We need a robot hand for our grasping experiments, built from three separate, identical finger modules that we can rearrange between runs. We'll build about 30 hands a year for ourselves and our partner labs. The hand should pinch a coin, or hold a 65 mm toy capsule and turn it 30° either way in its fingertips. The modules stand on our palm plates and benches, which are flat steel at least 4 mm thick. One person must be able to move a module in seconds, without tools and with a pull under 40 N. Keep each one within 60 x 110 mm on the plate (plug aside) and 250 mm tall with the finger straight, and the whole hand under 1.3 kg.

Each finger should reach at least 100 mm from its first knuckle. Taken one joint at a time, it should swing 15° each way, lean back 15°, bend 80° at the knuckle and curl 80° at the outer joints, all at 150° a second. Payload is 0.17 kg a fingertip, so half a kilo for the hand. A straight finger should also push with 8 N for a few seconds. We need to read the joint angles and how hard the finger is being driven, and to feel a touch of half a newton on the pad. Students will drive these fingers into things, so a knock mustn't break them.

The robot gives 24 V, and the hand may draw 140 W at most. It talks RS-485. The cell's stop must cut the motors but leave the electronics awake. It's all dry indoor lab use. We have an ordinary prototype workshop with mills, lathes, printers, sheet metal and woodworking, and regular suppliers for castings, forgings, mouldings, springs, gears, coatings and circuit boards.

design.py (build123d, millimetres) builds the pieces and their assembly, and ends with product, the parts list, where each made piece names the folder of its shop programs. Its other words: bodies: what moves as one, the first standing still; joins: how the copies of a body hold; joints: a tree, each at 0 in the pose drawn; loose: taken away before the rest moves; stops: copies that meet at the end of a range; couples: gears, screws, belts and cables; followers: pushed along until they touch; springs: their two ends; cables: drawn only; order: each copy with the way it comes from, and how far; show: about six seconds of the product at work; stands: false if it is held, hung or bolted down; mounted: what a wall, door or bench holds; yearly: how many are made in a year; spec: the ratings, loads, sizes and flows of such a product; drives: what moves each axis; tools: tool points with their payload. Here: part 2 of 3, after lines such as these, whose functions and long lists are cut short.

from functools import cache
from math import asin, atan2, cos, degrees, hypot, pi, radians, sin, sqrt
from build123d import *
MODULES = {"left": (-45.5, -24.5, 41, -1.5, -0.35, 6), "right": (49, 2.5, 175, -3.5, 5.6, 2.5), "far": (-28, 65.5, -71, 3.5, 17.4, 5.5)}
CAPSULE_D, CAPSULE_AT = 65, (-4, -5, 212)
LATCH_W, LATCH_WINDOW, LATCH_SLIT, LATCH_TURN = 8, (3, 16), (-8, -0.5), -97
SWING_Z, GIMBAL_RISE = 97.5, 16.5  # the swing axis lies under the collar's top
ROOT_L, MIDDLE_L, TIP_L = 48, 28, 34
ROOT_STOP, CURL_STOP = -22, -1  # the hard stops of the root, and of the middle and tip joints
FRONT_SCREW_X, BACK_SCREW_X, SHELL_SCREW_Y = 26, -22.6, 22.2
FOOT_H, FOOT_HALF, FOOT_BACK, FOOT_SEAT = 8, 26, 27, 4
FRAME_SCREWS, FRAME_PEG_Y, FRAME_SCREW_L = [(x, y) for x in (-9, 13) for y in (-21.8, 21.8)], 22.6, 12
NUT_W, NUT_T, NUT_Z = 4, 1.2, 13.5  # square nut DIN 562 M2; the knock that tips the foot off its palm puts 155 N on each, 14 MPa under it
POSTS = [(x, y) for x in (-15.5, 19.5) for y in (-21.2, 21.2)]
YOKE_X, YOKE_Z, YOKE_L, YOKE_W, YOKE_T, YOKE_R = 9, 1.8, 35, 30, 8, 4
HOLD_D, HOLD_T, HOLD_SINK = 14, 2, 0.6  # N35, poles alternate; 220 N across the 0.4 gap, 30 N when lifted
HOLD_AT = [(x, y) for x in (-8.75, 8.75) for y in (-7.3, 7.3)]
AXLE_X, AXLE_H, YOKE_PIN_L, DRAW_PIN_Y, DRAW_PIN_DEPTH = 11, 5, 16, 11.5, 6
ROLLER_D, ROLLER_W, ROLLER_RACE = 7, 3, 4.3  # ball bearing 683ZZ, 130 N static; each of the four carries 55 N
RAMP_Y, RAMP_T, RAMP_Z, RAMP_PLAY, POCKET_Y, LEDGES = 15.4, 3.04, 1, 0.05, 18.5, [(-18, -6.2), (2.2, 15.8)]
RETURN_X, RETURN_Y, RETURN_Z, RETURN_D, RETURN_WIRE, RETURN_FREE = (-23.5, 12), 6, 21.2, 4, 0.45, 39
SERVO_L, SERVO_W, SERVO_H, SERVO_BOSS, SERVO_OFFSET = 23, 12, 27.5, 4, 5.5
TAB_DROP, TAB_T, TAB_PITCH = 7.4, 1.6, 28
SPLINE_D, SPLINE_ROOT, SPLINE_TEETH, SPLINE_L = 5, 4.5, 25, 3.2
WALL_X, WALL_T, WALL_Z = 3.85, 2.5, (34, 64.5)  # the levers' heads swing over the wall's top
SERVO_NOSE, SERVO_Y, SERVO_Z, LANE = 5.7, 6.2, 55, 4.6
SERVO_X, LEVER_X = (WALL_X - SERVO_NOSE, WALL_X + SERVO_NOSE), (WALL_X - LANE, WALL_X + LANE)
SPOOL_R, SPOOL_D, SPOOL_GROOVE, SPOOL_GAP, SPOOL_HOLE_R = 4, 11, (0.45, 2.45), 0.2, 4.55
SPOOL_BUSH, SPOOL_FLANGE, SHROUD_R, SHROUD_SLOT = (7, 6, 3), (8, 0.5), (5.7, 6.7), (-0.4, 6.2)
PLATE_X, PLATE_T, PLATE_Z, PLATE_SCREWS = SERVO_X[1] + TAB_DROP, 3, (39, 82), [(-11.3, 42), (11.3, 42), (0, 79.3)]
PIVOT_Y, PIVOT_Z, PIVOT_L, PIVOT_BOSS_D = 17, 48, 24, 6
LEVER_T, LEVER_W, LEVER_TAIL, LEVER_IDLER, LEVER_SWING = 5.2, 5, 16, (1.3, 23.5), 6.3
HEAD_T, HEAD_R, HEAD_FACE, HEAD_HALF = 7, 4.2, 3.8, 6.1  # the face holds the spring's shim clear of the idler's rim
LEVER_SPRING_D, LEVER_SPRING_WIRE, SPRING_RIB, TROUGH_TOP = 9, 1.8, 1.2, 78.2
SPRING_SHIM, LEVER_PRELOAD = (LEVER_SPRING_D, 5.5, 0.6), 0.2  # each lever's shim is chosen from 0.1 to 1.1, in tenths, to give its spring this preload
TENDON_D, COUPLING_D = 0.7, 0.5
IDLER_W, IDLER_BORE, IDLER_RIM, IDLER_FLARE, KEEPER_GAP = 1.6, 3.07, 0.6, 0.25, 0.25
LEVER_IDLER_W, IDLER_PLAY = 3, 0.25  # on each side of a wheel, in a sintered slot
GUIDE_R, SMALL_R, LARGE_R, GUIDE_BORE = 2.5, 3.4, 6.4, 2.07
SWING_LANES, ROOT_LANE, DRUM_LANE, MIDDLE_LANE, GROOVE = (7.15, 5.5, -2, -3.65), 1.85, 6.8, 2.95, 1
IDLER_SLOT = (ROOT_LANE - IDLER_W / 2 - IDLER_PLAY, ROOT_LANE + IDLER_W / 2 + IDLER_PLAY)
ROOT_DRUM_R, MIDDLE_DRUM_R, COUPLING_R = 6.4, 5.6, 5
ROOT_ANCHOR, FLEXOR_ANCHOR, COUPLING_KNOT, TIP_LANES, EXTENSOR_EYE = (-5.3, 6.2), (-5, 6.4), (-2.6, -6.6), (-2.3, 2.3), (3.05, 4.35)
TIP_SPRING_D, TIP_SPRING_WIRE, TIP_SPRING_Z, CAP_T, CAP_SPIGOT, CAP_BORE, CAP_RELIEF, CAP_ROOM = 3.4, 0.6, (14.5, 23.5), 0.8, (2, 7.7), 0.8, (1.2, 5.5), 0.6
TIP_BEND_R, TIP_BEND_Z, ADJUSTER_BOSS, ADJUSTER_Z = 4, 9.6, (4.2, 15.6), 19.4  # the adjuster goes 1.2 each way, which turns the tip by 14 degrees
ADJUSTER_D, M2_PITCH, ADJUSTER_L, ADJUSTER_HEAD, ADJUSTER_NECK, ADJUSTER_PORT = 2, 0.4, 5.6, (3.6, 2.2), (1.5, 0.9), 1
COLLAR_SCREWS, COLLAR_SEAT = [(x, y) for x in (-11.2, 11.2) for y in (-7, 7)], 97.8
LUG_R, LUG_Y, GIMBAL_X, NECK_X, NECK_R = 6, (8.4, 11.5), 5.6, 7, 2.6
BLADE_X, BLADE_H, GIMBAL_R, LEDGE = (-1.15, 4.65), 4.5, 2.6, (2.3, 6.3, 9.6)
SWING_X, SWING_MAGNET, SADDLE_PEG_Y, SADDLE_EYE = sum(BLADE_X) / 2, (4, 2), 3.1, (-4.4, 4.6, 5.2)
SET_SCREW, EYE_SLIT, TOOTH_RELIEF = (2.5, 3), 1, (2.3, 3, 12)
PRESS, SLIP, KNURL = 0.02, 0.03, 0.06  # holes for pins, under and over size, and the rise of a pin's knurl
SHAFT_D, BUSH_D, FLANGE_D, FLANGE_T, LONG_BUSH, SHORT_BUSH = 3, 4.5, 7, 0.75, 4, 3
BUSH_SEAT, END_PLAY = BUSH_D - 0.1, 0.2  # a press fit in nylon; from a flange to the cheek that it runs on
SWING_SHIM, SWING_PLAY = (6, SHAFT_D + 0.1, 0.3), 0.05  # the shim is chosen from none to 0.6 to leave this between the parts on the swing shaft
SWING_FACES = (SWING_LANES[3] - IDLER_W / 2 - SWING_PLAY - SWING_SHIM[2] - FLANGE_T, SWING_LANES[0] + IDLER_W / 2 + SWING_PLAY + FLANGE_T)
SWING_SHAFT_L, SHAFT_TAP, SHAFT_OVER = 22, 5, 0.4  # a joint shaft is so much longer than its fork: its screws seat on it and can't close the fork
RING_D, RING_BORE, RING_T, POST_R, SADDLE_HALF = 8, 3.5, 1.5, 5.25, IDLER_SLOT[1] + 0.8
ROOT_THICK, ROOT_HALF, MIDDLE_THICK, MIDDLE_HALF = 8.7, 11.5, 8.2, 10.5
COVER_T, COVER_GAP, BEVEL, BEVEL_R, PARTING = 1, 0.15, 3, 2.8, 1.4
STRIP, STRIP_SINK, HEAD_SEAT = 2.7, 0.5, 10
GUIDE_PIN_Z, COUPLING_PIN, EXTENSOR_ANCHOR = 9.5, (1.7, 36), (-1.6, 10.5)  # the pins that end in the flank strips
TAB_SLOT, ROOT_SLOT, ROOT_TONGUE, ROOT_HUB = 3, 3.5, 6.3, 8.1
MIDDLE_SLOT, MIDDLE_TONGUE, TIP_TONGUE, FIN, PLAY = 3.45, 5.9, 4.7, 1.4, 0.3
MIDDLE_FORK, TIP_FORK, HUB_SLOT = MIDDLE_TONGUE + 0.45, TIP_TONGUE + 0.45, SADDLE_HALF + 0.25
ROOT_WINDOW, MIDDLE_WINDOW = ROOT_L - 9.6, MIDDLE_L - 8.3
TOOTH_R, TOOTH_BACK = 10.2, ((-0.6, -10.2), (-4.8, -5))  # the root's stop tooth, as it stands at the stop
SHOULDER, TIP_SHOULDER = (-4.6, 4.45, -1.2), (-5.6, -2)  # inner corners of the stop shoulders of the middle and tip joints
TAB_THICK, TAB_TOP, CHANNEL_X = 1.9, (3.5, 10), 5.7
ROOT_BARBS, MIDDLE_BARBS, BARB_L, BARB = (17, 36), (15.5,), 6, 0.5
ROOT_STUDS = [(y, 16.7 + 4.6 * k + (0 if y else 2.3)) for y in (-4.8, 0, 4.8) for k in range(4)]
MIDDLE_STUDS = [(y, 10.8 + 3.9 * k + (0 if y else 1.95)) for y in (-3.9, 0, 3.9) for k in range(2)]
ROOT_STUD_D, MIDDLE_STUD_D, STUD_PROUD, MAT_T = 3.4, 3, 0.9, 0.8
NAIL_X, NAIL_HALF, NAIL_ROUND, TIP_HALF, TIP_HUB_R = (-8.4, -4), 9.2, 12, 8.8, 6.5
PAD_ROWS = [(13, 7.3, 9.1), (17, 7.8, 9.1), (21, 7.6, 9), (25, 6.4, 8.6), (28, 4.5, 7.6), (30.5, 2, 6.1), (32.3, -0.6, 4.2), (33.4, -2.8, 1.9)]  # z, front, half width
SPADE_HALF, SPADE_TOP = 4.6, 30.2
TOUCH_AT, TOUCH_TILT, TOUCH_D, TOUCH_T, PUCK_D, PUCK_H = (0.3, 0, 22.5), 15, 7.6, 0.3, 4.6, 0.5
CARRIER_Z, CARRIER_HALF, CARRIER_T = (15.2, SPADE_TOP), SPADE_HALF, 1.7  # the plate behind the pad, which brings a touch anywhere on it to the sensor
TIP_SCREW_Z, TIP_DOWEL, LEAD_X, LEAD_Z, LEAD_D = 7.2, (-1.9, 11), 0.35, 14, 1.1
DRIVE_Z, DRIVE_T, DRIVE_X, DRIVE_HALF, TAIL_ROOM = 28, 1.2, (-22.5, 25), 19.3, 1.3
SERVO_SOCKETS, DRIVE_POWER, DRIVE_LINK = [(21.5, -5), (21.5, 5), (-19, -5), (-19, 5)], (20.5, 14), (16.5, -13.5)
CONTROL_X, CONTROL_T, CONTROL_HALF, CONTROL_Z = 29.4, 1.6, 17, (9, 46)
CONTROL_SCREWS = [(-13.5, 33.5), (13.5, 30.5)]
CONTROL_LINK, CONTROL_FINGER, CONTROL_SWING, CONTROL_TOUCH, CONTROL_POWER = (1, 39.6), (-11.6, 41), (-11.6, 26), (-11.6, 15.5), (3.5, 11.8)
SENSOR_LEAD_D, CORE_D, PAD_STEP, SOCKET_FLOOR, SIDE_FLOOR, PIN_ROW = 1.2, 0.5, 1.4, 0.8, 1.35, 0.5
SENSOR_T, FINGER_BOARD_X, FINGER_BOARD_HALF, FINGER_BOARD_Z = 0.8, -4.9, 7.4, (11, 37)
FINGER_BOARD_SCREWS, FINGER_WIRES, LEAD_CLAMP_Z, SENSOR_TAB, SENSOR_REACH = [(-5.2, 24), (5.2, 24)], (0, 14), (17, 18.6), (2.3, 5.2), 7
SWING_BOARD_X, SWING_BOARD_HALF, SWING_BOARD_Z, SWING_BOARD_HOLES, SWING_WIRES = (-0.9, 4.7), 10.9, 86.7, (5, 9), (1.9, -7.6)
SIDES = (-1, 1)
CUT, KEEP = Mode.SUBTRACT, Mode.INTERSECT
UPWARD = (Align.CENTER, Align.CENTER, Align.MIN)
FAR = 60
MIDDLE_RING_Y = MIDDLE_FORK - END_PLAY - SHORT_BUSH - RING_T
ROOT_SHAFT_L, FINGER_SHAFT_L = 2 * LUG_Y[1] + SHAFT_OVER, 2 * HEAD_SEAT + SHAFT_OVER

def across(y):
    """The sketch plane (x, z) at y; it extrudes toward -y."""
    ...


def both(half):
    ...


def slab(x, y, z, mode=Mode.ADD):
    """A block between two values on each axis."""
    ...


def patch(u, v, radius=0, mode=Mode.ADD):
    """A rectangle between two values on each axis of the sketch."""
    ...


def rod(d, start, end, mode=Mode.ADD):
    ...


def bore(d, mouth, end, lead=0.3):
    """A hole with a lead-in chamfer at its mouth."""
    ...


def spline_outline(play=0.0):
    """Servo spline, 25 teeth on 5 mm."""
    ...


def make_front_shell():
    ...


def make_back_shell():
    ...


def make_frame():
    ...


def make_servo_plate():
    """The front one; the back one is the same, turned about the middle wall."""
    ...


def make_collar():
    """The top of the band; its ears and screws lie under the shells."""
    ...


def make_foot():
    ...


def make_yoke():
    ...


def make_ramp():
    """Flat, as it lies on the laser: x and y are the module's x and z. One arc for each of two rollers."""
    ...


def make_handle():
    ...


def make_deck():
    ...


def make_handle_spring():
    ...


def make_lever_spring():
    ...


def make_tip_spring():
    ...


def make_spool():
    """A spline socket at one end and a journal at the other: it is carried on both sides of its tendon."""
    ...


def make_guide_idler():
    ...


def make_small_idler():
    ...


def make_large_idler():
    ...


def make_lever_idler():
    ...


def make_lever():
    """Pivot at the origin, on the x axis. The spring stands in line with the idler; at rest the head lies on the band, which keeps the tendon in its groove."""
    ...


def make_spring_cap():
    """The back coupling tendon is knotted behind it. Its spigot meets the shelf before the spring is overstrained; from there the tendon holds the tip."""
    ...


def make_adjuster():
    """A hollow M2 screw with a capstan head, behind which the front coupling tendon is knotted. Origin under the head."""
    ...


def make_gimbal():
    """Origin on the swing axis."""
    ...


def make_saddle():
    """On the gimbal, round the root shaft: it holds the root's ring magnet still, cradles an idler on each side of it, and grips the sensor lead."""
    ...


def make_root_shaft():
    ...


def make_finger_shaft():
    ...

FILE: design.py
# ---------------------------------------------------------------- finger


@cache
def link_skin(length, thick, half, inset):
    """A link's bevelled outer body, round about both joints, less inset all round."""
    with BuildPart() as skin:
        with BuildSketch(Plane.XZ), Locations((0, length / 2)):
            SlotCenterToCenter(length, 2 * (thick - inset), rotation=90)
        extrude(amount=half - inset, both=True)
        chamfer(skin.faces().filter_by(Axis.Y).edges(), BEVEL - (2 - sqrt(2)) * inset)
        fillet([e for e in skin.edges() if e.bounding_box().size.Y < 0.01], BEVEL_R - inset)
    return skin.part


def core_blank(length, thick, half, barbs):
    """What lies under a link's covers, with the black flank strips, the grooves for the covers' barbs and the seats of the far joint's screw heads."""
    inner, flank = link_skin(length, thick, half, COVER_T + COVER_GAP), half - COVER_T - COVER_GAP
    with BuildPart() as core:
        add(inner)
        with BuildSketch(Plane.XZ), Locations((0, length / 2)):
            SlotCenterToCenter(length, 2 * STRIP, rotation=90)
        extrude(amount=half - STRIP_SINK, both=True)
        for s in SIDES:
            for t in SIDES:
                for z in barbs:
                    slab((t * STRIP, t * (STRIP + 1.3)), (s * (flank - BARB), s * half), (z - BARB_L / 2 - 0.2, z + BARB_L / 2 + 0.2), CUT)
            rod(2 * STRIP + 0.2, (0, s * HEAD_SEAT, length), (0, s * FAR, length), CUT)
    return core.part


def cover_blank(length, thick, half, barbs, side):
    """The front (side 1) or back half of a link's skin, with its snap barbs."""
    outer, room, flank = link_skin(length, thick, half, 0), link_skin(length, thick, half, COVER_T), half - COVER_T
    with BuildPart() as cover:
        add(outer)
        add(room, mode=CUT)
        slab((side * PARTING, -side * FAR), both(FAR), both(2 * FAR), CUT)
        with BuildSketch(Plane.XZ), Locations((0, length / 2)):
            SlotCenterToCenter(length, 2 * (STRIP + COVER_GAP), rotation=90)
        extrude(amount=FAR, both=True, mode=CUT)
        lead, catch = side * (STRIP + COVER_GAP), side * (STRIP + 1.2)
        for z in barbs:
            for s in SIDES:
                with BuildSketch(Plane.XY.offset(z)):
                    Polygon((lead, s * (flank + 0.3)), (lead, s * flank), (catch - side * 0.2, s * (flank - BARB)), (catch, s * (flank - BARB)), (catch, s * (flank + 0.3)), align=None)
                extrude(amount=BARB_L / 2, both=True)
    return cover.part


def knuckle_relief(tongue, radius, back, front):
    """Clears a link beside its tongue for the fork that it turns in."""
    # in front the relief is one straight step, high enough for the full bend
    with BuildSketch(mode=Mode.PRIVATE) as relief:
        Circle(radius)
        patch(both(FAR), (-FAR, back))
        patch((0, FAR), (-FAR, front))
    for s in SIDES:
        extrude(across(s * tongue) * relief.sketch, amount=FAR, dir=(0, s, 0), mode=CUT)


def flange_floor(fork):
    return fork - END_PLAY - FLANGE_T


def bush_seats(fork):
    """In both faces of a link's hub: a bush's seat, and a recess from which its flange stands out toward the fork."""
    floor = flange_floor(fork)
    for s in SIDES:
        rod(FLANGE_D + 0.2, (0, s * floor, 0), (0, s * fork, 0), CUT)
        bore(BUSH_SEAT, (0, s * floor, 0), (0, 0, 0))


def mat_size(studs, d):
    """Half width and the two ends of the sheet that carries a link's studs."""
    return studs[-1][0] + d / 2 + 0.4, (studs[0][1] - d / 2 - 0.4, max(z for _, z in studs) + d / 2 + 0.4)


def mat_recess(studs, d, thick):
    half, (low, high) = mat_size(studs, d)
    slab((thick - COVER_T - MAT_T, FAR), both(half + 0.1), (low - 0.1, high + 0.1), CUT)


def tab_liner(gap):
    """Thickens the tabs of the root covers from inside; with a gap, the room for it in the core."""
    with BuildPart() as liner:
        with BuildSketch(Plane.XZ):
            with Locations((0, ROOT_L / 2)):
                SlotCenterToCenter(ROOT_L, 2 * (ROOT_THICK - COVER_T / 2), rotation=90)
                SlotCenterToCenter(ROOT_L, 2 * (ROOT_THICK - TAB_THICK - gap), rotation=90, mode=CUT)
            for s, top in zip(SIDES, TAB_TOP):
                patch((0, s * FAR), (top + 2 * gap, 2 * FAR), mode=CUT)
        extrude(amount=ROOT_TONGUE if gap else ROOT_TONGUE - PLAY, both=True)
    return liner.part


def make_root_core():
    blank, fork, liner = core_blank(ROOT_L, ROOT_THICK, ROOT_HALF, ROOT_BARBS), MIDDLE_FORK, tab_liner(COVER_GAP)
    (anchor_x, anchor_z), (stop_x, stop_y, stop_z), back = ROOT_ANCHOR, SHOULDER, COVER_T + COVER_GAP - ROOT_THICK
    drum, flange, (web, cheek) = ROOT_DRUM_R - TENDON_D / 2, ROOT_TONGUE + GROOVE, IDLER_SLOT
    with BuildPart() as core:
        add(blank)
        knuckle_relief(ROOT_TONGUE, LUG_R + 0.4, 2.2, 6.8)
        add(liner, mode=CUT)
        for s in SIDES:
            # the flexor's drum: over the top its groove is a closed tunnel, so a slack line stays in it
            with BuildSketch(across(s * ROOT_TONGUE)):
                Circle(ROOT_DRUM_R + IDLER_RIM)
                patch((0, -back - 0.3), (BLADE_X[1] + PLAY, 7))
            extrude(amount=-s * (ROOT_HUB - ROOT_TONGUE))
            with BuildSketch(across(s * ROOT_TONGUE)):
                patch(both(FAR), (-FAR, drum + 1.2))
                Circle(drum, mode=CUT)
            extrude(amount=-s * GROOVE, mode=CUT)
            # its spliced eye lies round a pin, in a pocket that is open under the back cover
            with BuildSketch(across(s * flange)):
                patch((-FAR, anchor_x + 2), (anchor_z - 2, anchor_z + 2), 1.5)
                Circle(drum, mode=CUT)
            extrude(amount=s * 1.4, mode=CUT)
            rod(2, (anchor_x, 0, anchor_z), (anchor_x, s * FAR, anchor_z), CUT)
            # the tooth that meets the gimbal's ledge: 39 MPa under the 3.6 N m that tip the foot off its palm
            with BuildSketch(across(s * ROOT_TONGUE)):
                with Locations(Rot(0, 0, ROOT_STOP)):
                    Polygon((LEDGE[0], TOOTH_BACK[1][1]), TOOTH_BACK[1], TOOTH_BACK[0], (LEDGE[0], -TOOTH_R), align=None)
                Circle(TOOTH_R, mode=KEEP)
            extrude(amount=-s * (ROOT_HUB - ROOT_TONGUE))
        bush_seats(LUG_Y[0])
        # room for the saddle
        slab(both(FAR), both(HUB_SLOT), (-FAR, 0), CUT)
        rod(2 * (POST_R + PLAY), (0, -HUB_SLOT, 0), (0, HUB_SLOT, 0), CUT)
        # tendon channel, the fork for the middle link, and the rooms of board and stud pad
        slab(both(FAR), both(ROOT_SLOT), (-FAR, 4), CUT)
        slab((-FAR, CHANNEL_X), both(ROOT_SLOT), (0, ROOT_L), CUT)
        slab(both(FAR), both(fork), (ROOT_WINDOW, 2 * FAR), CUT)
        slab((-FAR, FINGER_BOARD_X), both(FINGER_BOARD_HALF + PLAY), (FINGER_BOARD_Z[0] - PLAY, FINGER_BOARD_Z[1] + PLAY), CUT)
        mat_recess(ROOT_STUDS, ROOT_STUD_D, ROOT_THICK)
        # a nest for each guide idler, open at the back
        with BuildSketch(Plane.XZ), Locations((0, GUIDE_PIN_Z)):
            Circle(2)
            patch((0, CHANNEL_X), (-2, 1.1))
        extrude(amount=ROOT_SLOT, both=True)
        for s in SIDES:
            with BuildSketch(across(s * web)), Locations((0, GUIDE_PIN_Z)):
                Circle(GUIDE_R + IDLER_RIM + KEEPER_GAP)
            extrude(amount=-s * (cheek - web), mode=CUT)
            # the shoulder on which the middle core stops: 25 MPa with the servo stalled
            slab((back, stop_x), (s * stop_y, s * fork), (ROOT_WINDOW, ROOT_L + stop_z))
        # the board clamps the sensor lead against this bridge
        x = FINGER_BOARD_X + SENSOR_LEAD_D - 0.1
        slab((x, x + 1.2), both(ROOT_SLOT), LEAD_CLAMP_Z)
        # fin with the fixed drum of the coupling tendons: the front one has an eye on a pin, the back one a knot behind a hole
        with BuildSketch(Plane.XZ):
            Polygon((CHANNEL_X, 31.5), (CHANNEL_X, ROOT_WINDOW), (4.5, ROOT_WINDOW), (4.5, ROOT_L), (-4.5, ROOT_L), (-4.5, ROOT_WINDOW), (0, 33.8), align=None)
            with Locations((0, ROOT_L)):
                Circle(COUPLING_R + IDLER_RIM)
        extrude(amount=FIN, both=True)
        with BuildSketch(Plane.XZ), Locations((0, ROOT_L)):
            Circle(COUPLING_R + 1.3)
            patch((-FAR, COUPLING_PIN[0] + 1.8), (-17, 0))
            Circle(COUPLING_R - COUPLING_D / 2, mode=CUT)
        extrude(amount=0.55, both=True, mode=CUT)
        x, z = COUPLING_KNOT
        rod(1.2, (x, -FIN, ROOT_L + z), (x, FIN, ROOT_L + z), CUT)
        x, z = COUPLING_PIN
        rod(1.5, (x, -FAR, z), (x, FIN, z), CUT)
        rod(SHAFT_D, (0, -FAR, ROOT_L), (0, FAR, ROOT_L), CUT)
        rod(2, (0, -FAR, GUIDE_PIN_Z), (0, FAR, GUIDE_PIN_Z), CUT)
        for y, z in FINGER_BOARD_SCREWS:
            bore(1.3, (FINGER_BOARD_X, y, z), (FINGER_BOARD_X + 6, y, z))
    return core.part


def root_cover(side):
    blank, liner = cover_blank(ROOT_L, ROOT_THICK, ROOT_HALF, ROOT_BARBS, side), tab_liner(0)
    with BuildPart() as cover:
        add([blank, liner])
        slab((side * PARTING, -side * FAR), both(FAR), both(2 * FAR), CUT)
        knuckle_relief(ROOT_TONGUE - PLAY - END_PLAY, LUG_R + 0.4, 2, 6.6)
        slab(both(FAR), both(TAB_SLOT), (-FAR, 3.3 if side > 0 else 0), CUT)
        slab(both(4), both(FAR), (-FAR, 0), CUT)
        slab(both(POST_R + 0.2), both(HUB_SLOT), (-FAR, 0), CUT)
        slab(both(FAR), both(MIDDLE_FORK), (ROOT_WINDOW if side > 0 else ROOT_L - 1, 2 * FAR), CUT)
        if side > 0:
            # the flexors pass here at a full bend
            for s in SIDES:
                slab((0, FAR), (s * (ROOT_TONGUE - PLAY - END_PLAY), s * (ROOT_TONGUE + GROOVE)), (0, SWING_LANES[0] + 0.2), CUT)
            with BuildSketch(Plane.YZ), Locations(*ROOT_STUDS):
                Circle(ROOT_STUD_D / 2 + 0.1)
            extrude(amount=FAR, mode=CUT)
    return cover.part


def make_root_front_cover():
    return root_cover(1)


def make_root_back_cover():
    return root_cover(-1)


def make_middle_core():
    blank, hub, inner = core_blank(MIDDLE_L, MIDDLE_THICK, MIDDLE_HALF, MIDDLE_BARBS), MIDDLE_THICK - COVER_T - COVER_GAP, FIN + PLAY
    drum, (stop_x, stop_y, stop_z) = MIDDLE_DRUM_R - TENDON_D / 2, SHOULDER
    with BuildPart() as core:
        add(blank)
        knuckle_relief(MIDDLE_TONGUE, ROOT_THICK + 0.4, 2.5, ROOT_THICK + 0.4)
        slab(both(FAR), both(inner), (-FAR, 7), CUT)
        for s, (x, z) in zip(SIDES, (EXTENSOR_ANCHOR, FLEXOR_ANCHOR)):
            # a deep groove in each cheek of the tongue; extensor and flexor end in spliced eyes, laid in from the back before their pins are pressed
            with BuildSketch(across(s * MIDDLE_SLOT)):
                patch(both(FAR), (-FAR, 7))
                Circle(drum, mode=CUT)
            extrude(amount=s * GROOVE, mode=CUT)
            with BuildSketch(across(s * (MIDDLE_SLOT - GROOVE))):
                patch((-FAR, x + 2), (3, z + 2), 1.5)
                Circle(drum, mode=CUT)
            extrude(amount=-s * (1.4 if s > 0 else EXTENSOR_EYE[1] - MIDDLE_SLOT + GROOVE), mode=CUT)
            # underneath the cheek is cut back, and the step's face stops on the root core's shoulder
            for y, radius in ((inner, MIDDLE_DRUM_R + IDLER_RIM), (stop_y - 0.25, -stop_x - 0.2)):
                with BuildSketch(across(s * y)):
                    with Locations(Rot(0, 0, CURL_STOP)):
                        patch((-FAR, 0), (-FAR, stop_z))
                    patch(both(FAR), (-FAR, stop_x + PLAY))
                    Circle(radius, mode=CUT)
                extrude(amount=-s * FAR, mode=CUT)
            with BuildSketch(across(s * (MIDDLE_TONGUE - COVER_T))):
                patch((STRIP, FAR), (0, ROOT_THICK + 0.4))
                Circle(hub, mode=CUT)
            extrude(amount=-s * 2, mode=CUT)
        rod(5, (FLEXOR_ANCHOR[0], -MIDDLE_TONGUE, FLEXOR_ANCHOR[1]), (FLEXOR_ANCHOR[0], -7.2, FLEXOR_ANCHOR[1]), CUT)
        bush_seats(MIDDLE_FORK)
        rod(RING_D + 0.1, (0, 0, 0), (0, MIDDLE_RING_Y + RING_T, 0), CUT)
        # channel of the crossed coupling tendons, and the fork for the tip
        slab(both(4.6), both(inner), (0, MIDDLE_L), CUT)
        slab(both(4.6), both(inner + 0.7), (13.5, MIDDLE_L), CUT)
        slab(both(FAR), both(TIP_FORK), (MIDDLE_WINDOW, FAR), CUT)
        # the wall across the fork's back, on which the tip's heel stops
        slab((-hub, TIP_SHOULDER[0]), both(TIP_FORK), (MIDDLE_WINDOW, MIDDLE_L + TIP_SHOULDER[1]))
        # a boss bears the extensor pin's inner end: 33 MPa with the servo stalled
        x, z = EXTENSOR_ANCHOR
        rod(4.4, (x, -EXTENSOR_EYE[0], z), (x, PLAY - FIN, z))
        rod(2, (x, -FAR, z), (x, 0, z), CUT)
        x, z = FLEXOR_ANCHOR
        rod(2, (x, -FAR, z), (x, FAR, z), CUT)
        mat_recess(MIDDLE_STUDS, MIDDLE_STUD_D, MIDDLE_THICK)
        rod(SHAFT_D, (0, -FAR, MIDDLE_L), (0, FAR, MIDDLE_L), CUT)
    return core.part


def middle_cover(side):
    blank = cover_blank(MIDDLE_L, MIDDLE_THICK, MIDDLE_HALF, MIDDLE_BARBS, side)
    with BuildPart() as cover:
        add(blank)
        knuckle_relief(MIDDLE_TONGUE, ROOT_THICK + PLAY, 2.5, ROOT_THICK + PLAY)
        slab(both(FAR), both(FAR), (-FAR, SHOULDER[0] + PLAY if side > 0 else -0.6), CUT)
        slab(both(FAR), both(TIP_FORK), (MIDDLE_WINDOW if side > 0 else MIDDLE_L - 3.5, FAR), CUT)
        if side > 0:
            slab(both(FAR), both(MIDDLE_SLOT), (-FAR, 6.6), CUT)
            # skirts close the tongue's sides
            for s in SIDES:
                with BuildSketch(across(s * MIDDLE_TONGUE)):
                    patch((STRIP + 0.5, MIDDLE_THICK - 0.5), (0, ROOT_THICK + 0.2))
                    Circle(MIDDLE_THICK - COVER_T, mode=CUT)
                extrude(amount=s * (COVER_T - COVER_GAP))
            with BuildSketch(Plane.YZ), Locations(*MIDDLE_STUDS):
                Circle(MIDDLE_STUD_D / 2 + 0.1)
            extrude(amount=FAR, mode=CUT)
    return cover.part


def make_middle_front_cover():
    return middle_cover(1)


def make_middle_back_cover():
    return middle_cover(-1)


def stud_pad(studs, d):
    """Flat, studs up: x and y are the link's y and z."""
    half, ends = mat_size(studs, d)
    top = MAT_T + COVER_T + STUD_PROUD
    with BuildPart() as pad:
        with BuildSketch():
            patch(both(half), ends, 1.5)
        extrude(amount=MAT_T)
        with BuildSketch(), Locations(*studs):
            Circle(d / 2)
        extrude(amount=top)
        fillet(pad.edges().group_by(Axis.Z)[-1], 0.5)
        # a dimple in each stud
        with Locations(*[(x, y, top - 0.4) for x, y in studs]):
            Cone(0.3, 0.7, 0.4, align=UPWARD, mode=CUT)
    return pad.part


def make_root_studs():
    return stud_pad(ROOT_STUDS, ROOT_STUD_D)


def make_middle_studs():
    return stud_pad(MIDDLE_STUDS, MIDDLE_STUD_D)


def touch_plane(rise=0.0):
    """The spade's sloping face, under the touch sensor."""
    return Plane(origin=TOUCH_AT, x_dir=(0, 1, 0), z_dir=(cos(radians(TOUCH_TILT)), 0, sin(radians(TOUCH_TILT)))).offset(rise)


def spade(back, play=0.0, rise=0.0):
    with BuildPart() as body:
        with BuildSketch(Plane.YZ.offset(back)), Locations((0, SPADE_TOP / 2 + 3)):
            SlotOverall(SPADE_TOP - 6 + 2 * play, 2 * (SPADE_HALF + play), rotation=90)
        extrude(amount=TIP_HUB_R - back)
        split(bisect_by=touch_plane(rise), keep=Keep.BOTTOM)
    return body.part


def make_tip_core():
    pad_z, back, clear, floor = PAD_ROWS[0][0], NAIL_X[1], MIDDLE_THICK + 0.4, COUPLING_R - COUPLING_D / 2
    blade, (stop_x, stop_z), (rear, front), bend = spade(back), TIP_SHOULDER, TIP_LANES, (TIP_BEND_R - COUPLING_R, TIP_BEND_Z)
    with BuildPart() as core:
        with BuildSketch(), Locations((back - 0.4, 0)):
            RectangleRounded(2 * (TIP_HUB_R - back + 0.4), 2 * TIP_HALF, 6.4)
        extrude(amount=LEAD_Z + 0.75)
        slab((-FAR, back), both(FAR), both(FAR), CUT)
        slab((LEAD_X - 0.75, FAR), both(FAR), (pad_z, FAR), CUT)
        knuckle_relief(TIP_TONGUE, clear, 2.5, clear)
        # the hub is cut back underneath, and its heel stops on the middle core's wall
        with BuildSketch(Plane.XZ):
            Circle(TIP_HUB_R)
            patch((stop_x - 1.3, 0), (stop_z - 1, -PLAY))
            with Locations(Rot(0, 0, CURL_STOP)):
                patch((-FAR, 0), (-FAR, stop_z), mode=CUT)
            patch(both(FAR), (-FAR, stop_x + 1.4), mode=CUT)
            Circle(-stop_x)
            patch((back, TIP_HUB_R), (0, clear + 0.6))
        extrude(amount=TIP_TONGUE, both=True)
        add(blade)
        # a groove for each coupling tendon; the front one goes over the drum, through a tunnel and round a wide bend to the back
        for lane in TIP_LANES:
            with BuildSketch(across(lane)):
                Circle(COUPLING_R + 0.8)
                patch(both(FAR), (-FAR, 4))
                patch((-FAR, 0 if lane == front else -1), (0, TIP_BEND_Z if lane == front else COUPLING_R + 0.5))
                Circle(floor, mode=CUT)
            extrude(amount=0.6, both=True, mode=CUT)
        rod(2 * TIP_BEND_R - COUPLING_D, (bend[0], front - 0.6, bend[1]), (bend[0], front + 0.6, bend[1]))
        # both run on under the nail: the back one through a shelf and the spring that keeps them taut, the front one through the adjuster that sets the tip's angle
        low, (boss, top) = TIP_SPRING_Z[0], ADJUSTER_BOSS
        slab((-COUPLING_R - 1.8, back), (rear - 1.9, front), (low - 1.4, low))
        rod(1, (-COUPLING_R, rear, low - 2), (-COUPLING_R, rear, low), CUT)
        rod(TIP_SPRING_D + 0.4, (-COUPLING_R, rear, low), (-COUPLING_R, rear, FAR), CUT)
        rod(boss, (-COUPLING_R, front, low - 1.4), (-COUPLING_R, front, top))
        rod(boss, (-COUPLING_R, front, top), (-COUPLING_R, front, FAR), CUT)
        rod(ADJUSTER_D + 0.2, (-COUPLING_R, front, low - 1.4), (-COUPLING_R, front, top), CUT)
        # the adjuster's nut lies on the boss, and a flat keeps it from turning
        slab((-FAR, NUT_W / 2 + 0.15 - COUPLING_R), (front - NUT_W / 2 - 0.15, FAR), (top, top + NUT_T + PLAY), CUT)
        # rooms for the nail's boss and eye
        slab((-FAR, -1), both(1.7), (COUPLING_R + 0.4, TIP_DOWEL[1] + 1.9), CUT)
        slab((-FAR, TIP_DOWEL[0] + 2.1), both(1.7), (TIP_DOWEL[1] - 1.9, TIP_DOWEL[1] + 1.9), CUT)
        rod(1.9, (FAR, 0, TIP_SCREW_Z), (-FAR, 0, TIP_SCREW_Z), CUT)
        bush_seats(TIP_FORK)
        rod(2, (TIP_DOWEL[0], -FAR, TIP_DOWEL[1]), (TIP_DOWEL[0], FAR, TIP_DOWEL[1]), CUT)
        # ways of the touch sensor's leads
        slab((LEAD_X - 0.75, FAR), both(SPADE_HALF), (pad_z, LEAD_Z + 0.8), CUT)
        with BuildSketch(Plane.YZ.offset(LEAD_X - 0.75)):
            Polygon((-4.4, LEAD_Z), (4.4, LEAD_Z), (1.5, LEAD_Z + 4), (1.5, TOUCH_AT[2] - 3.4), (-1.5, TOUCH_AT[2] - 3.4), (-1.5, LEAD_Z + 4), align=None)
        extrude(amount=FAR, mode=CUT)
    return core.part


def make_nail():
    back, face = NAIL_X
    with BuildPart() as nail:
        with BuildSketch(Plane.YZ.offset(back)):
            patch(both(NAIL_HALF), (-5, TIP_L - NAIL_ROUND))
            with Locations((0, TIP_L - NAIL_ROUND)):
                Ellipse(NAIL_HALF, NAIL_ROUND)
        extrude(amount=face - back)
        fillet(nail.faces().sort_by(Axis.X)[0].edges().filter_by(lambda e: e.center().Z > 0), 3.2)
        knuckle_relief(TIP_TONGUE - 0.1, MIDDLE_THICK + PLAY, 2.5, 2.5)
        slab(both(FAR), both(FAR), (-FAR, 0), CUT)
        rod(2 * (TIP_HUB_R + 0.2), (0, -FAR, 0), (0, FAR, 0), CUT)
        # rooms for the tip spring, the adjuster and their shelf, for both coupling tendons and for their knots
        with BuildSketch(Plane.YZ.offset(face)):
            patch(both(5.5), (TIP_SPRING_Z[0] - 1.6, TIP_SPRING_Z[1] + CAP_T + CAP_ROOM), 1.2)
        extrude(amount=-3.3, mode=CUT)
        rod(2.4, (-COUPLING_R, TIP_LANES[0], TIP_SPRING_Z[1]), (-COUPLING_R, TIP_LANES[0], TIP_SPRING_Z[1] + CAP_T + CAP_ROOM + 1.2), CUT)
        for lane in TIP_LANES:
            slab((-COUPLING_R - 0.6, face), (lane - 0.8, lane + 0.8), (0, TIP_SPRING_Z[0]), CUT)
        # eye for the dowel, and the boss of the front screw
        x, z = TIP_DOWEL
        slab((face - 1, x + 1.9), both(1.5), (z - 1.75, z + 1.75))
        rod(2, (x, -2, z), (x, 2, z), CUT)
        slab((face - 1, face + 1.2), both(1.5), (TIP_SCREW_Z - 1.5, z - 1.5))
        rod(1.3, (face + 1.2, 0, TIP_SCREW_Z), (back + 1.2, 0, TIP_SCREW_Z), CUT)
    return nail.part


def pad_body():
    back = NAIL_X[1]
    with BuildPart() as body:
        for z, front, half in PAD_ROWS:
            depth = front - back + 0.4
            with BuildSketch(Plane.XY.offset(z)), Locations((back - 0.4, 0)):
                RectangleRounded(2 * depth, 2 * half, 0.8 * min(depth, half))
        loft()
        split(bisect_by=Plane.YZ.offset(back))
    return body.part


def carrier_plate(back, play=0.0):
    """From some height over the spade's face to the front of the pad's carrier."""
    with BuildPart() as plate:
        with BuildSketch(Plane.YZ.offset(NAIL_X[1])), Locations((0, sum(CARRIER_Z) / 2)):
            SlotOverall(CARRIER_Z[1] - CARRIER_Z[0] + 2 * play, 2 * (CARRIER_HALF + play), rotation=90)
        extrude(amount=TIP_HUB_R - NAIL_X[1])
        split(bisect_by=touch_plane(TOUCH_T + PUCK_H + CARRIER_T), keep=Keep.BOTTOM)
        split(bisect_by=touch_plane(back), keep=Keep.TOP)
    return plate.part


def make_pad_carrier():
    """Glued into the pad, it stands on the touch sensor by its puck and touches the spade nowhere. It passes on 82% of a push at the tool point, and 66% or more from 17 to 28 high."""
    plate = carrier_plate(TOUCH_T + PUCK_H)
    with BuildPart() as carrier:
        add(plate)
        with Locations(touch_plane(TOUCH_T)):
            Cone(PUCK_D / 2, PUCK_D / 2 + PUCK_H, PUCK_H, align=UPWARD)
    return carrier.part


def pad_hollow():
    """What the spade, the carrier and the leads take out of the pad's back; over the whole of the spade's face is air."""
    back = NAIL_X[1] - 1
    rooms = [spade(back, 0.05, TOUCH_T + PUCK_H), carrier_plate(0, 0.05)]
    with BuildPart() as hollow:
        add(rooms)
        slab((back, LEAD_X + 0.75), both(NAIL_HALF + 2), (PAD_ROWS[0][0] - 1, LEAD_Z + 0.8))
    return hollow.part


def make_tip_pad():
    body, hollow = pad_body(), pad_hollow()
    with BuildPart() as pad:
        add(body)
        add(hollow, mode=CUT)
    return pad.part


# ---------------------------------------------------------------- boards, flat, parts on top


def board(outline, holes, d, thickness):
    with BuildPart() as plate:
        with BuildSketch():
            add(outline)
            with Locations(*holes):
                Circle(d / 2, mode=CUT)
        extrude(amount=thickness)
    return plate.part


def plain_board(u, v, holes, d, thickness):
    with BuildSketch() as outline:
        patch(u, v, 1)
    return board(outline.sketch, holes, d, thickness)


def make_drive_board():
    with BuildSketch() as outline:
        patch(DRIVE_X, both(DRIVE_HALF))
        for x, y in POSTS[1::2]:
            patch((x - 3, x + 3), both(y + 2.6))
        fillet(outline.vertices(), 1)
    return board(outline.sketch, POSTS, 2.4, DRIVE_T)


def make_controller():
    return plain_board(both(CONTROL_HALF), CONTROL_Z, CONTROL_SCREWS, 2.2, CONTROL_T)


def make_finger_board():
    """A narrow tab at each end brings a sensor within 9.5 mm of its joint's magnet."""
    half, end = SENSOR_TAB
    with BuildSketch() as outline:
        patch(both(FINGER_BOARD_HALF), FINGER_BOARD_Z)
        patch(both(half), (end, ROOT_L - end))
        fillet(outline.vertices(), 0.5)
    return board(outline.sketch, FINGER_BOARD_SCREWS, 1.9, SENSOR_T)


def make_swing_board():
    return plain_board(SWING_BOARD_X, both(SWING_BOARD_HALF), [(SWING_WIRES[0], y) for y in SWING_BOARD_HOLES], 1.9, SENSOR_T)


# ---------------------------------------------------------------- bought parts


def make_servo_case():
    """The output stands on the origin, along z; the case reaches toward +y."""
    with BuildPart() as case:
        with BuildSketch(Plane.XY.offset(-SERVO_H)), Locations((0, SERVO_OFFSET)):
            RectangleRounded(SERVO_W, SERVO_L, 1)
        extrude(amount=SERVO_H - SERVO_BOSS)
        with BuildSketch(Plane.XY.offset(-SERVO_BOSS)):
            Circle(SERVO_W / 2 - 0.3)
            with Locations((0, 6)):
                Circle(2.6)
        extrude(amount=SERVO_BOSS)
        with BuildSketch(Plane.XY.offset(-TAB_DROP)), Locations((0, SERVO_OFFSET)):
            RectangleRounded(SERVO_W, TAB_PITCH + 4, 1.5)
            with GridLocations(0, TAB_PITCH, 1, 2):
                Circle(1.1, mode=CUT)
        extrude(amount=-TAB_T)
        rod(6.05, (0, 0, 0), (0, 0, -6), CUT)
    return case.part


def make_servo_output():
    with BuildPart() as output:
        rod(6, (0, 0, -6), (0, 0, SPOOL_GAP))
        with BuildSketch():
            Polygon(*spline_outline(), align=None)
        extrude(amount=SPLINE_L)
        rod(2, (0, 0, SPLINE_L), (0, 0, SPLINE_L - 6), CUT)
    return output.part


def make_ring(outer, inner, length, edge=0.0):
    with BuildPart() as ring:
        Cylinder(outer / 2, length, align=UPWARD)
        if edge:
            chamfer(ring.edges().filter_by(GeomType.CIRCLE), edge)
        if inner:
            Cylinder(inner / 2, length, align=UPWARD, mode=CUT)
    return ring.part


def make_dowel(d, length):
    return make_ring(d, 0, length, d / 10)


def make_knurled_pin(d, length, knurl, start=0.0):
    """Raised over one stretch, so that it keeps its grip in nylon."""
    with BuildPart() as pin:
        add(make_dowel(d, length))
        rod(d + KNURL, (0, 0, start + d / 10), (0, 0, start + knurl))
    return pin.part


def make_bush(length, outer=BUSH_D, inner=SHAFT_D + SLIP, flange=(FLANGE_D, FLANGE_T)):
    """Flange down."""
    with BuildPart() as bush:
        rod(flange[0], (0, 0, 0), (0, 0, flange[1]))
        rod(outer, (0, 0, 0), (0, 0, length))
        chamfer(bush.edges().sort_by(Axis.Z)[-1], 0.2)
        rod(inner, (0, 0, 0), (0, 0, length), CUT)
    return bush.part


def make_square_nut():
    """DIN 562 M2."""
    with BuildPart() as nut:
        Box(NUT_W, NUT_W, NUT_T, align=UPWARD)
        rod(2, (0, 0, 0), (0, 0, NUT_T), CUT)
    return nut.part


def make_set_screw(d, length):
    """ISO 4026, flat point."""
    with BuildPart() as screw:
        rod(d, (0, 0, 0), (0, 0, -length))
        chamfer(screw.edges().sort_by(Axis.Z)[0], 0.3)
        with BuildSketch():
            RegularPolygon(0.65, 6, major_radius=False)
        extrude(amount=-1.2, mode=CUT)
    return screw.part

def make_insert():
    """Brass heat-set insert M2 x 4."""
    with BuildPart() as insert:
        rod(3, (0, 0, 0), (0, 0, -4))
        rod(2, (0, 0, 0), (0, 0, -4), CUT)
    return insert.part


def make_cap_screw(length):
    """ISO 4762 M2."""
    with BuildPart() as screw:
        rod(3.8, (0, 0, 0), (0, 0, 2))
        chamfer(screw.edges().sort_by(Axis.Z)[-1], 0.2)
        rod(2, (0, 0, 0), (0, 0, -length))
        with BuildSketch(Plane.XY.offset(2)):
            RegularPolygon(0.75, 6, major_radius=False)
        extrude(amount=-1.1, mode=CUT)
    return screw.part


def make_pan_screw(d, length, head, height, point=0.0):
    with BuildPart() as screw:
        with BuildSketch(Plane.XZ):
            tip = [(d / 10, -length), (d / 2, point - length)] if point else [(d / 2, -length)]
            Polygon((0, -length), *tip, (d / 2, 0), (head / 2, 0), (head / 2, height / 2), (head / 3, height), (0, height), align=None)
        revolve(axis=Axis.Z)
        with BuildSketch(Plane.XY.offset(height)):
            Rectangle(d, d / 4)
            Rectangle(d / 4, d)
        extrude(amount=-height / 2, mode=CUT)
    return screw.part


def make_tapping_screw(d, length):
    return make_pan_screw(d, length, 1.9 * d, 0.83 * d, 0.8 * d)


def make_plug(poles, pitch):
    """Crimp housing of JST's SH (1 mm), Molex's Pico-Lock (1.5) or JST's PH (2), nose down; its contacts lie off the middle, so it goes in one way only."""
    thick, low, rim, grip, off = {1: (1.2, 1.3, 1.3, (2.8, 2), 0.1), 1.5: (1, 2, 1.2, (1.9, 2.5), 0.05), 2: (2.9, 5, 2.3, (4.5, 1.8), PIN_ROW)}[pitch]
    width = (poles - 1) * pitch + rim
    with BuildPart() as plug:
        Box(width, thick, low, align=UPWARD)
        chamfer(plug.edges().group_by(Axis.Z)[0], 0.1)
        slab(both(width / 2 + 0.7), both(grip[0] / 2), (low, low + grip[1]))
        with BuildSketch(), Locations((0, off)), GridLocations(pitch, 0, poles, 1):
            Circle(0.25 * pitch)
        extrude(amount=low, mode=CUT)
        with BuildSketch(Plane.XY.offset(low)), Locations((0, off)), GridLocations(pitch, 0, poles, 1):
            Circle(0.4 * pitch)
        extrude(amount=grip[1], mode=CUT)
    return plug.part


def make_capsule():
    with BuildPart() as capsule:
        Sphere(CAPSULE_D / 2)
        Sphere(CAPSULE_D / 2 - 0.8, mode=CUT)
        with BuildSketch(Plane.XZ):
            patch((CAPSULE_D / 2 - 1.6, CAPSULE_D / 2 - 0.5), both(2.5))
        revolve(axis=Axis.Z)
        Torus(CAPSULE_D / 2, 0.35, mode=CUT)
        rod(3, (0, 0, 0), (0, 0, -FAR), CUT)
        # the latch: a window in one half, and in the other the two slits beside its tongue
        with BuildSketch(Plane.YZ.rotated((0, 0, LATCH_TURN))):
            patch(both(LATCH_W / 2), LATCH_WINDOW, 1.5)
            for s in SIDES:
                patch((s * (LATCH_W / 2 - 0.5), s * LATCH_W / 2), LATCH_SLIT)
        extrude(amount=FAR, mode=CUT)
    return capsule.part


# ---------------------------------------------------------------- where everything sits in a module

SHELL_SCREWS = [(x, s * SHELL_SCREW_Y) for x in (BACK_SCREW_X, FRONT_SCREW_X) for s in SIDES]
LEVER_SPRING_Y, LEVER_SPRING_Z = (SPRING_RIB, PIVOT_Y + LEVER_IDLER[0] - HEAD_FACE - SPRING_SHIM[2]), PIVOT_Z + LEVER_IDLER[1]
X, Y, Z = Vector(1, 0, 0), Vector(0, 1, 0), Vector(0, 0, 1)
# The four drives: row (1 front, 0 back) and side. The front pair bends the root, the back pair works the middle joint.
DRIVES = [(1, -1), (1, 1), (0, -1), (0, 1)]


def on(point, way=Z, x=None):
    """A place at point whose z axis points along way."""
    return Location(Plane(origin=point, z_dir=way, x_dir=x))


def servo_place(row, side):
    out = -X if row else X
    return on((SERVO_X[row], side * SERVO_Y, SERVO_Z), out, Z.cross(out))


def lever_place(row, side):
    return Location((LEVER_X[row], side * PIVOT_Y, PIVOT_Z), (0, 0, 0 if side > 0 else 180))


def frames(module):
    x, y, heading, swing, root, curl = MODULES[module]
    base = Location((x, y, 0), (0, 0, heading))
    f = {"frame": base, "handle": base, "yoke": base * Pos(YOKE_X, 0, YOKE_Z), "gimbal": base * Pos(0, 0, SWING_Z) * Rot(swing, 0, 0)}
    f["root link"] = f["gimbal"] * Pos(0, 0, GIMBAL_RISE) * Rot(0, root, 0)
    f["middle link"] = f["root link"] * Pos(0, 0, ROOT_L) * Rot(0, curl, 0)
    f["tip link"] = f["middle link"] * Pos(0, 0, MIDDLE_L) * Rot(0, curl, 0)
    for k, drive in enumerate(DRIVES, 1):
        f[f"spool {k}"], f[f"lever {k}"] = base * servo_place(*drive), base * lever_place(*drive)
    for k, axle in enumerate(AXLES, 1):
        f[f"roller {k}"] = f["yoke"] * axle
    return f


def at(body, *places):
    return [(body, place) for place in places or [Pos()]]


def each(body, place):
    return [(f"{body} {k}", place) for k in (1, 2, 3, 4)]


def bush_places(fork):
    return [on((0, s * (fork - END_PLAY), 0), -s * Y) for s in SIDES]


def side_plug(socket, out, x=None):
    return on(Vector(x or PLUG_X, *socket) + out * SIDE_FLOOR, out, X.cross(out))


PLUG_SEAT, PLUG_X, TOUCH_PLUG_X = DRIVE_Z + DRIVE_T + SOCKET_FLOOR, CONTROL_X + CONTROL_T + 1.45, CONTROL_X + CONTROL_T + 1
SERVOS, PLATES = [servo_place(*drive) for drive in DRIVES], [Pos(), Location((2 * WALL_X, 0, 0), (0, 0, 180))]
AXLES = [on((x, s * (RAMP_Y + ROLLER_W), AXLE_H), -s * Y) for s in SIDES for x in both(AXLE_X)]
PLACES = {
    "Foot": at("frame"),
    "Ramp": at("frame", Location(across(-RAMP_Y)), Location(across(RAMP_Y + RAMP_T))),
    "Yoke": at("yoke"),
    "Holding magnet": at("yoke", *[Pos(x, y, HOLD_SINK - HOLD_T) for x, y in HOLD_AT]),
    "Yoke pin": at("yoke", *AXLES, *[Pos(0, y, YOKE_T - DRAW_PIN_DEPTH) for y in both(DRAW_PIN_Y)]),
    "Roller inner ring": at("yoke", *AXLES),
    "Roller outer ring": each("roller", Pos()),
    "Pull handle": at("handle"),
    "Handle spring": at("frame", *[on((RETURN_X[0], s * RETURN_Y, RETURN_Z), X) for s in SIDES]),
    "Deck": at("frame"),
    "Drive board": at("frame", Pos(0, 0, DRIVE_Z)),
    "Deck screw": at("frame", *[Pos(x, y, DRIVE_Z + DRIVE_T) for x, y in POSTS]),
    "Controller": at("frame", Location(Plane.YZ.offset(CONTROL_X))),
    "Controller screw": at("frame", *[on((CONTROL_X + CONTROL_T, y, z), X) for y, z in CONTROL_SCREWS]),
    "Frame": at("frame"),
    "Frame nut": at("frame", *[Pos(x, y, NUT_Z) for x, y in FRAME_SCREWS]),
    "Frame screw": at("frame", *[on((x, y, FOOT_SEAT), -Z) for x, y in FRAME_SCREWS]),
    "Insert": at("frame", *[on((x, y, FOOT_H), -Z) for x, y in SHELL_SCREWS]),
    "Foot screw": at("frame", *[on((x, y, FOOT_SEAT), -Z) for x, y in SHELL_SCREWS]),
    "Pivot pin": at("frame", *[on((WALL_X - PIVOT_L / 2, s * PIVOT_Y, PIVOT_Z), X) for s in SIDES]),
    "Spool bush": at("frame", *[on((WALL_X + SPOOL_BUSH[2] / 2, s * SERVO_Y, SERVO_Z), -X) for s in SIDES]),
    "Tension lever": each("lever", Pos()),
    "Idler pin": each("lever", on((HEAD_T / 2, *LEVER_IDLER), -X)),
    "Lever idler": each("lever", on((0, *LEVER_IDLER), X)),
    "Idler bush": each("lever", on((-LEVER_IDLER_W / 2, *LEVER_IDLER), X)),
    "Spring shim": each("lever", on((0, LEVER_IDLER[0] - HEAD_FACE, LEVER_IDLER[1]), -Y)),
    "Lever magnet": each("lever", Pos(0, 0, -LEVER_TAIL)),
    "Lever spring": at("frame", *[on((LEVER_X[row], s * SPRING_RIB, LEVER_SPRING_Z), s * Y) for row, s in DRIVES]),
    "Small idler": at("gimbal", *[on((x, 0, 0), X) for x in SWING_LANES[2:]], *[on((0, s * ROOT_LANE, GIMBAL_RISE), Y) for s in SIDES]),
    "Large idler": at("gimbal", *[on((x, 0, 0), X) for x in SWING_LANES[:2]]),
    "Guide idler": at("root link", *[on((0, s * ROOT_LANE, GUIDE_PIN_Z), Y) for s in SIDES]),
    "Servo case": at("frame", *SERVOS),
    "Servo output": each("spool", Pos()),
    "Spool": each("spool", Pos(0, 0, SPOOL_GAP)),
    "Servo screw": at("frame", *[servo * on((0, SERVO_OFFSET + s * TAB_PITCH / 2, -TAB_DROP - TAB_T), -Z) for servo in SERVOS for s in SIDES]),
    "Servo plate": at("frame", *PLATES),
    "Plate screw": at("frame", *[plate * on((PLATE_X, y, z), X) for plate in PLATES for y, z in PLATE_SCREWS]),
    "Swing board": at("frame", Pos(0, 0, SWING_BOARD_Z)),
    "Collar": at("frame"),
    "Collar screw": at("frame", *[Pos(x, y, COLLAR_SEAT) for x, y in COLLAR_SCREWS]),
    "Gimbal": at("gimbal"),
    "Saddle": at("gimbal"),
    "Swing shaft": at("gimbal", on((SWING_X - SWING_SHAFT_L / 2, 0, 0), X)),
    "Swing screw": at("gimbal", Pos(SWING_X, 0, BLADE_H)),
    "Swing shim": at("gimbal", on((SWING_FACES[0] + FLANGE_T, 0, 0), X)),
    "Swing magnet": at("gimbal", Pos(SWING_X, 0, -BLADE_H)),
    "Long bush": at("frame", *[on((x - s * FLANGE_T, 0, SWING_Z), s * X) for s, x in zip(SIDES, SWING_FACES)]) + at("root link", *bush_places(LUG_Y[0])),
    "Short bush": at("middle link", *bush_places(MIDDLE_FORK)) + at("tip link", *bush_places(TIP_FORK)),
    "Root shaft": at("gimbal", on((0, 0, GIMBAL_RISE), Y)),
    "Finger shaft": at("root link", on((0, 0, ROOT_L), Y)) + at("middle link", on((0, 0, MIDDLE_L), Y)),
    "Shaft screw": [(body, on((0, s * length / 2, z), s * Y)) for body, z, length in
                    (("gimbal", GIMBAL_RISE, ROOT_SHAFT_L), ("root link", ROOT_L, FINGER_SHAFT_L), ("middle link", MIDDLE_L, FINGER_SHAFT_L)) for s in SIDES],
    "Ring magnet": at("gimbal", on((0, -RING_T / 2, GIMBAL_RISE), Y)) + at("middle link", on((0, MIDDLE_RING_Y, 0), Y)),
    "Root core": at("root link"),
    "Guide pin": at("root link", on((0, 11, GUIDE_PIN_Z), -Y)),
    "Root anchor pin": at("root link", *[on((ROOT_ANCHOR[0], s * 8.9, ROOT_ANCHOR[1]), -s * Y) for s in SIDES]),
    "Coupling pin": at("root link", on((COUPLING_PIN[0], -10.7, COUPLING_PIN[1]), Y)),
    "Finger board": at("root link", on((FINGER_BOARD_X, 0, 0), -X, -Y)),
    "Board screw": at("root link", *[on((FINGER_BOARD_X - SENSOR_T, y, z), -X) for y, z in FINGER_BOARD_SCREWS]) + at("frame", Pos(SWING_WIRES[0], SWING_BOARD_HOLES[0], SWING_BOARD_Z + SENSOR_T)),
    "Root studs": at("root link", Location(Plane.YZ.offset(ROOT_THICK - COVER_T - MAT_T))),
    "Root front cover": at("root link"),
    "Root back cover": at("root link"),
    "Middle core": at("middle link"),
    "Flexor pin": at("middle link", on((FLEXOR_ANCHOR[0], -6, FLEXOR_ANCHOR[1]), Y)),
    "Extensor pin": at("middle link", on((EXTENSOR_ANCHOR[0], -10, EXTENSOR_ANCHOR[1]), Y)),
    "Middle studs": at("middle link", Location(Plane.YZ.offset(MIDDLE_THICK - COVER_T - MAT_T))),
    "Middle front cover": at("middle link"),
    "Middle back cover": at("middle link"),
    "Tip core": at("tip link"),
    "Adjuster nut": at("tip link", Pos(-COUPLING_R, TIP_LANES[1], ADJUSTER_BOSS[1])),
    "Tendon adjuster": at("tip link", Pos(-COUPLING_R, TIP_LANES[1], ADJUSTER_Z)),
    "Tip spring": at("tip link", Pos(-COUPLING_R, TIP_LANES[0], TIP_SPRING_Z[0])),
    "Spring cap": at("tip link", Pos(-COUPLING_R, TIP_LANES[0], TIP_SPRING_Z[1])),
    "Touch sensor": at("tip link", Location(touch_plane())),
    "Pad carrier": at("tip link"),
    "Tip pad": at("tip link"),
    "Nail": at("tip link"),
    "Nail dowel": at("tip link", on((TIP_DOWEL[0], 8, TIP_DOWEL[1]), -Y)),
    "Tip screw": at("tip link", on((TIP_HUB_R, 0, TIP_SCREW_Z), X)),
    "Servo plug": at("frame", *[on((x, y, PLUG_SEAT), Z, Y) for x, y in SERVO_SOCKETS]),
    "Power plug": at("frame", Pos(*DRIVE_POWER, PLUG_SEAT)),
    "Link plug": at("frame", Pos(DRIVE_LINK[0], DRIVE_LINK[1] - PIN_ROW, PLUG_SEAT + 0.8), side_plug(CONTROL_LINK, Z)),
    "Sensor plug": at("frame", side_plug(CONTROL_FINGER, -Y), side_plug(CONTROL_SWING, -Y)),
    "Touch plug": at("frame", side_plug(CONTROL_TOUCH, -Y, TOUCH_PLUG_X)),
    "Front shell": at("frame"),
    "Back shell": at("frame"),
}
FRAMES = {module: frames(module) for module in MODULES}


def fitted(name, piece, modules=MODULES):
    return [FRAMES[module][body] * place * piece for module in modules for body, place in PLACES[name]]


if __name__ == "__main__":
    foot, handle = make_foot(), make_handle()
    assembly = Compound(children=[
        *fitted("Foot", foot, ["left", "right"]),  # Foot
        *fitted("Foot", foot, ["far"]),  # White foot
        *fitted("Ramp", make_ramp()),  # Ramp
        *fitted("Yoke", make_yoke()),  # Yoke
        *fitted("Holding magnet", make_ring(HOLD_D, 0, HOLD_T, 0.2)),  # Holding magnet
        *fitted("Yoke pin", make_dowel(SHAFT_D, YOKE_PIN_L)),  # Yoke pin
        *fitted("Roller inner ring", make_ring(ROLLER_RACE, SHAFT_D, ROLLER_W)),  # Roller inner ring
        *fitted("Roller outer ring", make_ring(ROLLER_D, ROLLER_RACE + 0.1, ROLLER_W, 0.1)),  # Roller outer ring
        *fitted("Pull handle", handle, ["right"]),  # Pull handle
        *fitted("Pull handle", handle, ["left", "far"]),  # White pull handle
        *fitted("Handle spring", make_handle_spring()),  # Handle spring
        *fitted("Deck", make_deck()),  # Deck
        *fitted("Drive board", make_drive_board()),  # Drive board
        *fitted("Deck screw", make_tapping_screw(2.2, 13)),  # Deck screw
        *fitted("Controller", make_controller()),  # Controller
        *fitted("Controller screw", make_tapping_screw(2, 6)),  # Controller screw
        *fitted("Frame", make_frame()),  # Frame
        *fitted("Frame nut", make_square_nut()),  # Frame nut
        *fitted("Frame screw", make_cap_screw(FRAME_SCREW_L)),  # Frame screw
        *fitted("Insert", make_insert()),  # Insert
        *fitted("Foot screw", make_cap_screw(8)),  # Foot screw
        *fitted("Pivot pin", make_knurled_pin(SHAFT_D, PIVOT_L, WALL_T, (PIVOT_L - WALL_T) / 2)),  # Pivot pin
        *fitted("Spool bush", make_bush(SPOOL_BUSH[2], *SPOOL_BUSH[:2], SPOOL_FLANGE)),  # Spool bush
        *fitted("Tension lever", make_lever()),  # Tension lever
        *fitted("Idler pin", make_knurled_pin(SHAFT_D, HEAD_T, 1.6)),  # Idler pin
        *fitted("Lever idler", make_lever_idler()),  # Lever idler
        *fitted("Idler bush", make_ring(BUSH_D, SHAFT_D + SLIP, LEVER_IDLER_W, 0.2)),  # Idler bush
        *fitted("Spring shim", make_ring(*SPRING_SHIM)),  # Spring shim
        *fitted("Lever magnet", make_ring(3, 0, 2, 0.15)),  # Lever magnet
        *fitted("Lever spring", make_lever_spring()),  # Lever spring
        *fitted("Small idler", make_small_idler()),  # Small idler
        *fitted("Large idler", make_large_idler()),  # Large idler
        *fitted("Guide idler", make_guide_idler()),  # Guide idler
        *fitted("Servo case", make_servo_case()),  # Servo case
        *fitted("Servo output", make_servo_output()),  # Servo output
        *fitted("Spool", make_spool()),  # Spool
        *fitted("Servo screw", make_tapping_screw(2, 6)),  # Servo screw
        *fitted("Servo plate", make_servo_plate()),  # Servo plate
        *fitted("Plate screw", make_tapping_screw(2, 8)),  # Plate screw
        *fitted("Swing board", make_swing_board()),  # Swing board
        *fitted("Collar", make_collar()),  # Collar
        *fitted("Collar screw", make_tapping_screw(2, 8)),  # Collar screw
        *fitted("Gimbal", make_gimbal()),  # Gimbal
        *fitted("Saddle", make_saddle()),  # Saddle
        *fitted("Swing shaft", make_dowel(SHAFT_D, SWING_SHAFT_L)),  # Swing shaft
        *fitted("Swing screw", make_set_screw(*SET_SCREW)),  # Swing screw
        *fitted("Swing shim", make_ring(*SWING_SHIM)),  # Swing shim
        *fitted("Swing magnet", make_ring(SWING_MAGNET[0], 0, SWING_MAGNET[1], 0.15)),  # Swing magnet
        *fitted("Long bush", make_bush(LONG_BUSH)),  # Long bush
        *fitted("Short bush", make_bush(SHORT_BUSH)),  # Short bush
        *fitted("Root shaft", make_root_shaft()),  # Root shaft
        *fitted("Finger shaft", make_finger_shaft()),  # Finger shaft
        *fitted("Shaft screw", make_cap_screw(4)),  # Shaft screw
        *fitted("Ring magnet", make_ring(RING_D, RING_BORE, RING_T)),  # Ring magnet
        *fitted("Root core", make_root_core()),  # Root core
        *fitted("Guide pin", make_knurled_pin(2, 22, 3.5)),  # Guide pin
        *fitted("Root anchor pin", make_knurled_pin(2, 5, 1.4)),  # Root anchor pin
        *fitted("Coupling pin", make_knurled_pin(1.5, 12, 4)),  # Coupling pin
        *fitted("Finger board", make_finger_board()),  # Finger board
        *fitted("Board screw", make_tapping_screw(1.7, 6)),  # Board screw
        *fitted("Root studs", make_root_studs()),  # Root studs
        *fitted("Root front cover", make_root_front_cover()),  # Root front cover
        *fitted("Root back cover", make_root_back_cover()),  # Root back cover
        *fitted("Middle core", make_middle_core()),  # Middle core
        *fitted("Flexor pin", make_knurled_pin(2, 12, 2)),  # Flexor pin
        *fitted("Extensor pin", make_knurled_pin(2, 9, 4)),  # Extensor pin
        *fitted("Middle studs", make_middle_studs()),  # Middle studs
        *fitted("Middle front cover", make_middle_front_cover()),  # Middle front cover
        *fitted("Middle back cover", make_middle_back_cover()),  # Middle back cover
        *fitted("Tip core", make_tip_core()),  # Tip core
        *fitted("Adjuster nut", make_square_nut()),  # Adjuster nut
        *fitted("Tendon adjuster", make_adjuster()),  # Tendon adjuster
        *fitted("Tip spring", make_tip_spring()),  # Tip spring
        *fitted("Spring cap", make_spring_cap()),  # Spring cap
        *fitted("Touch sensor", make_ring(TOUCH_D, 0, TOUCH_T)),  # Touch sensor
        *fitted("Pad carrier", make_pad_carrier()),  # Pad carrier
        *fitted("Tip pad", make_tip_pad()),  # Tip pad
        *fitted("Nail", make_nail()),  # Nail
        *fitted("Nail dowel", make_knurled_pin(2, 16, 4)),  # Nail dowel
        *fitted("Tip screw", make_tapping_screw(1.7, 13)),  # Tip screw
        *fitted("Servo plug", make_plug(3, 2)),  # Servo plug
        *fitted("Power plug", make_plug(2, 2)),  # Power plug
        *fitted("Link plug", make_plug(8, 1)),  # Link plug
        *fitted("Sensor plug", make_plug(4, 1)),  # Sensor plug
        *fitted("Touch plug", make_plug(2, 1.5)),  # Touch plug
        *fitted("Front shell", make_front_shell()),  # Front shell
        *fitted("Back shell", make_back_shell()),  # Back shell
        Location(CAPSULE_AT, (-25, 35, 0)) * make_capsule(),  # Capsule-1
    ])


# ---------------------------------------------------------------- the product

BLACK, WHITE = "#232528 plastic", "#efede8 plastic"


def made(name, material, finish, folder=None, **more):
    return {name: {"folder": folder or name.lower().replace(" ", "_"), "material": material, "finish": finish, **more}}


def bought(name, what, **more):
    return {name: {"bought": what, **more}}


def thread(male, start, end):
    """M2, along z."""
    return {"male": male, "d": 2, "pitch": M2_PITCH, "from": [0, 0, start], "to": [0, 0, end]}


SERVO = "micro servo 23 x 12 x 27.5, coreless, 8.4 V 1.2 A, 300:1 metal gears, 0.9 N m stall, multi-turn magnetic encoder, serial bus, 25T spline"
ROLLER = "ball bearing 683ZZ 3 x 7 x 3"
PIECES = {
    **made("Foot", "PA12", BLACK), **made("White foot", "PA12", WHITE, "foot"),
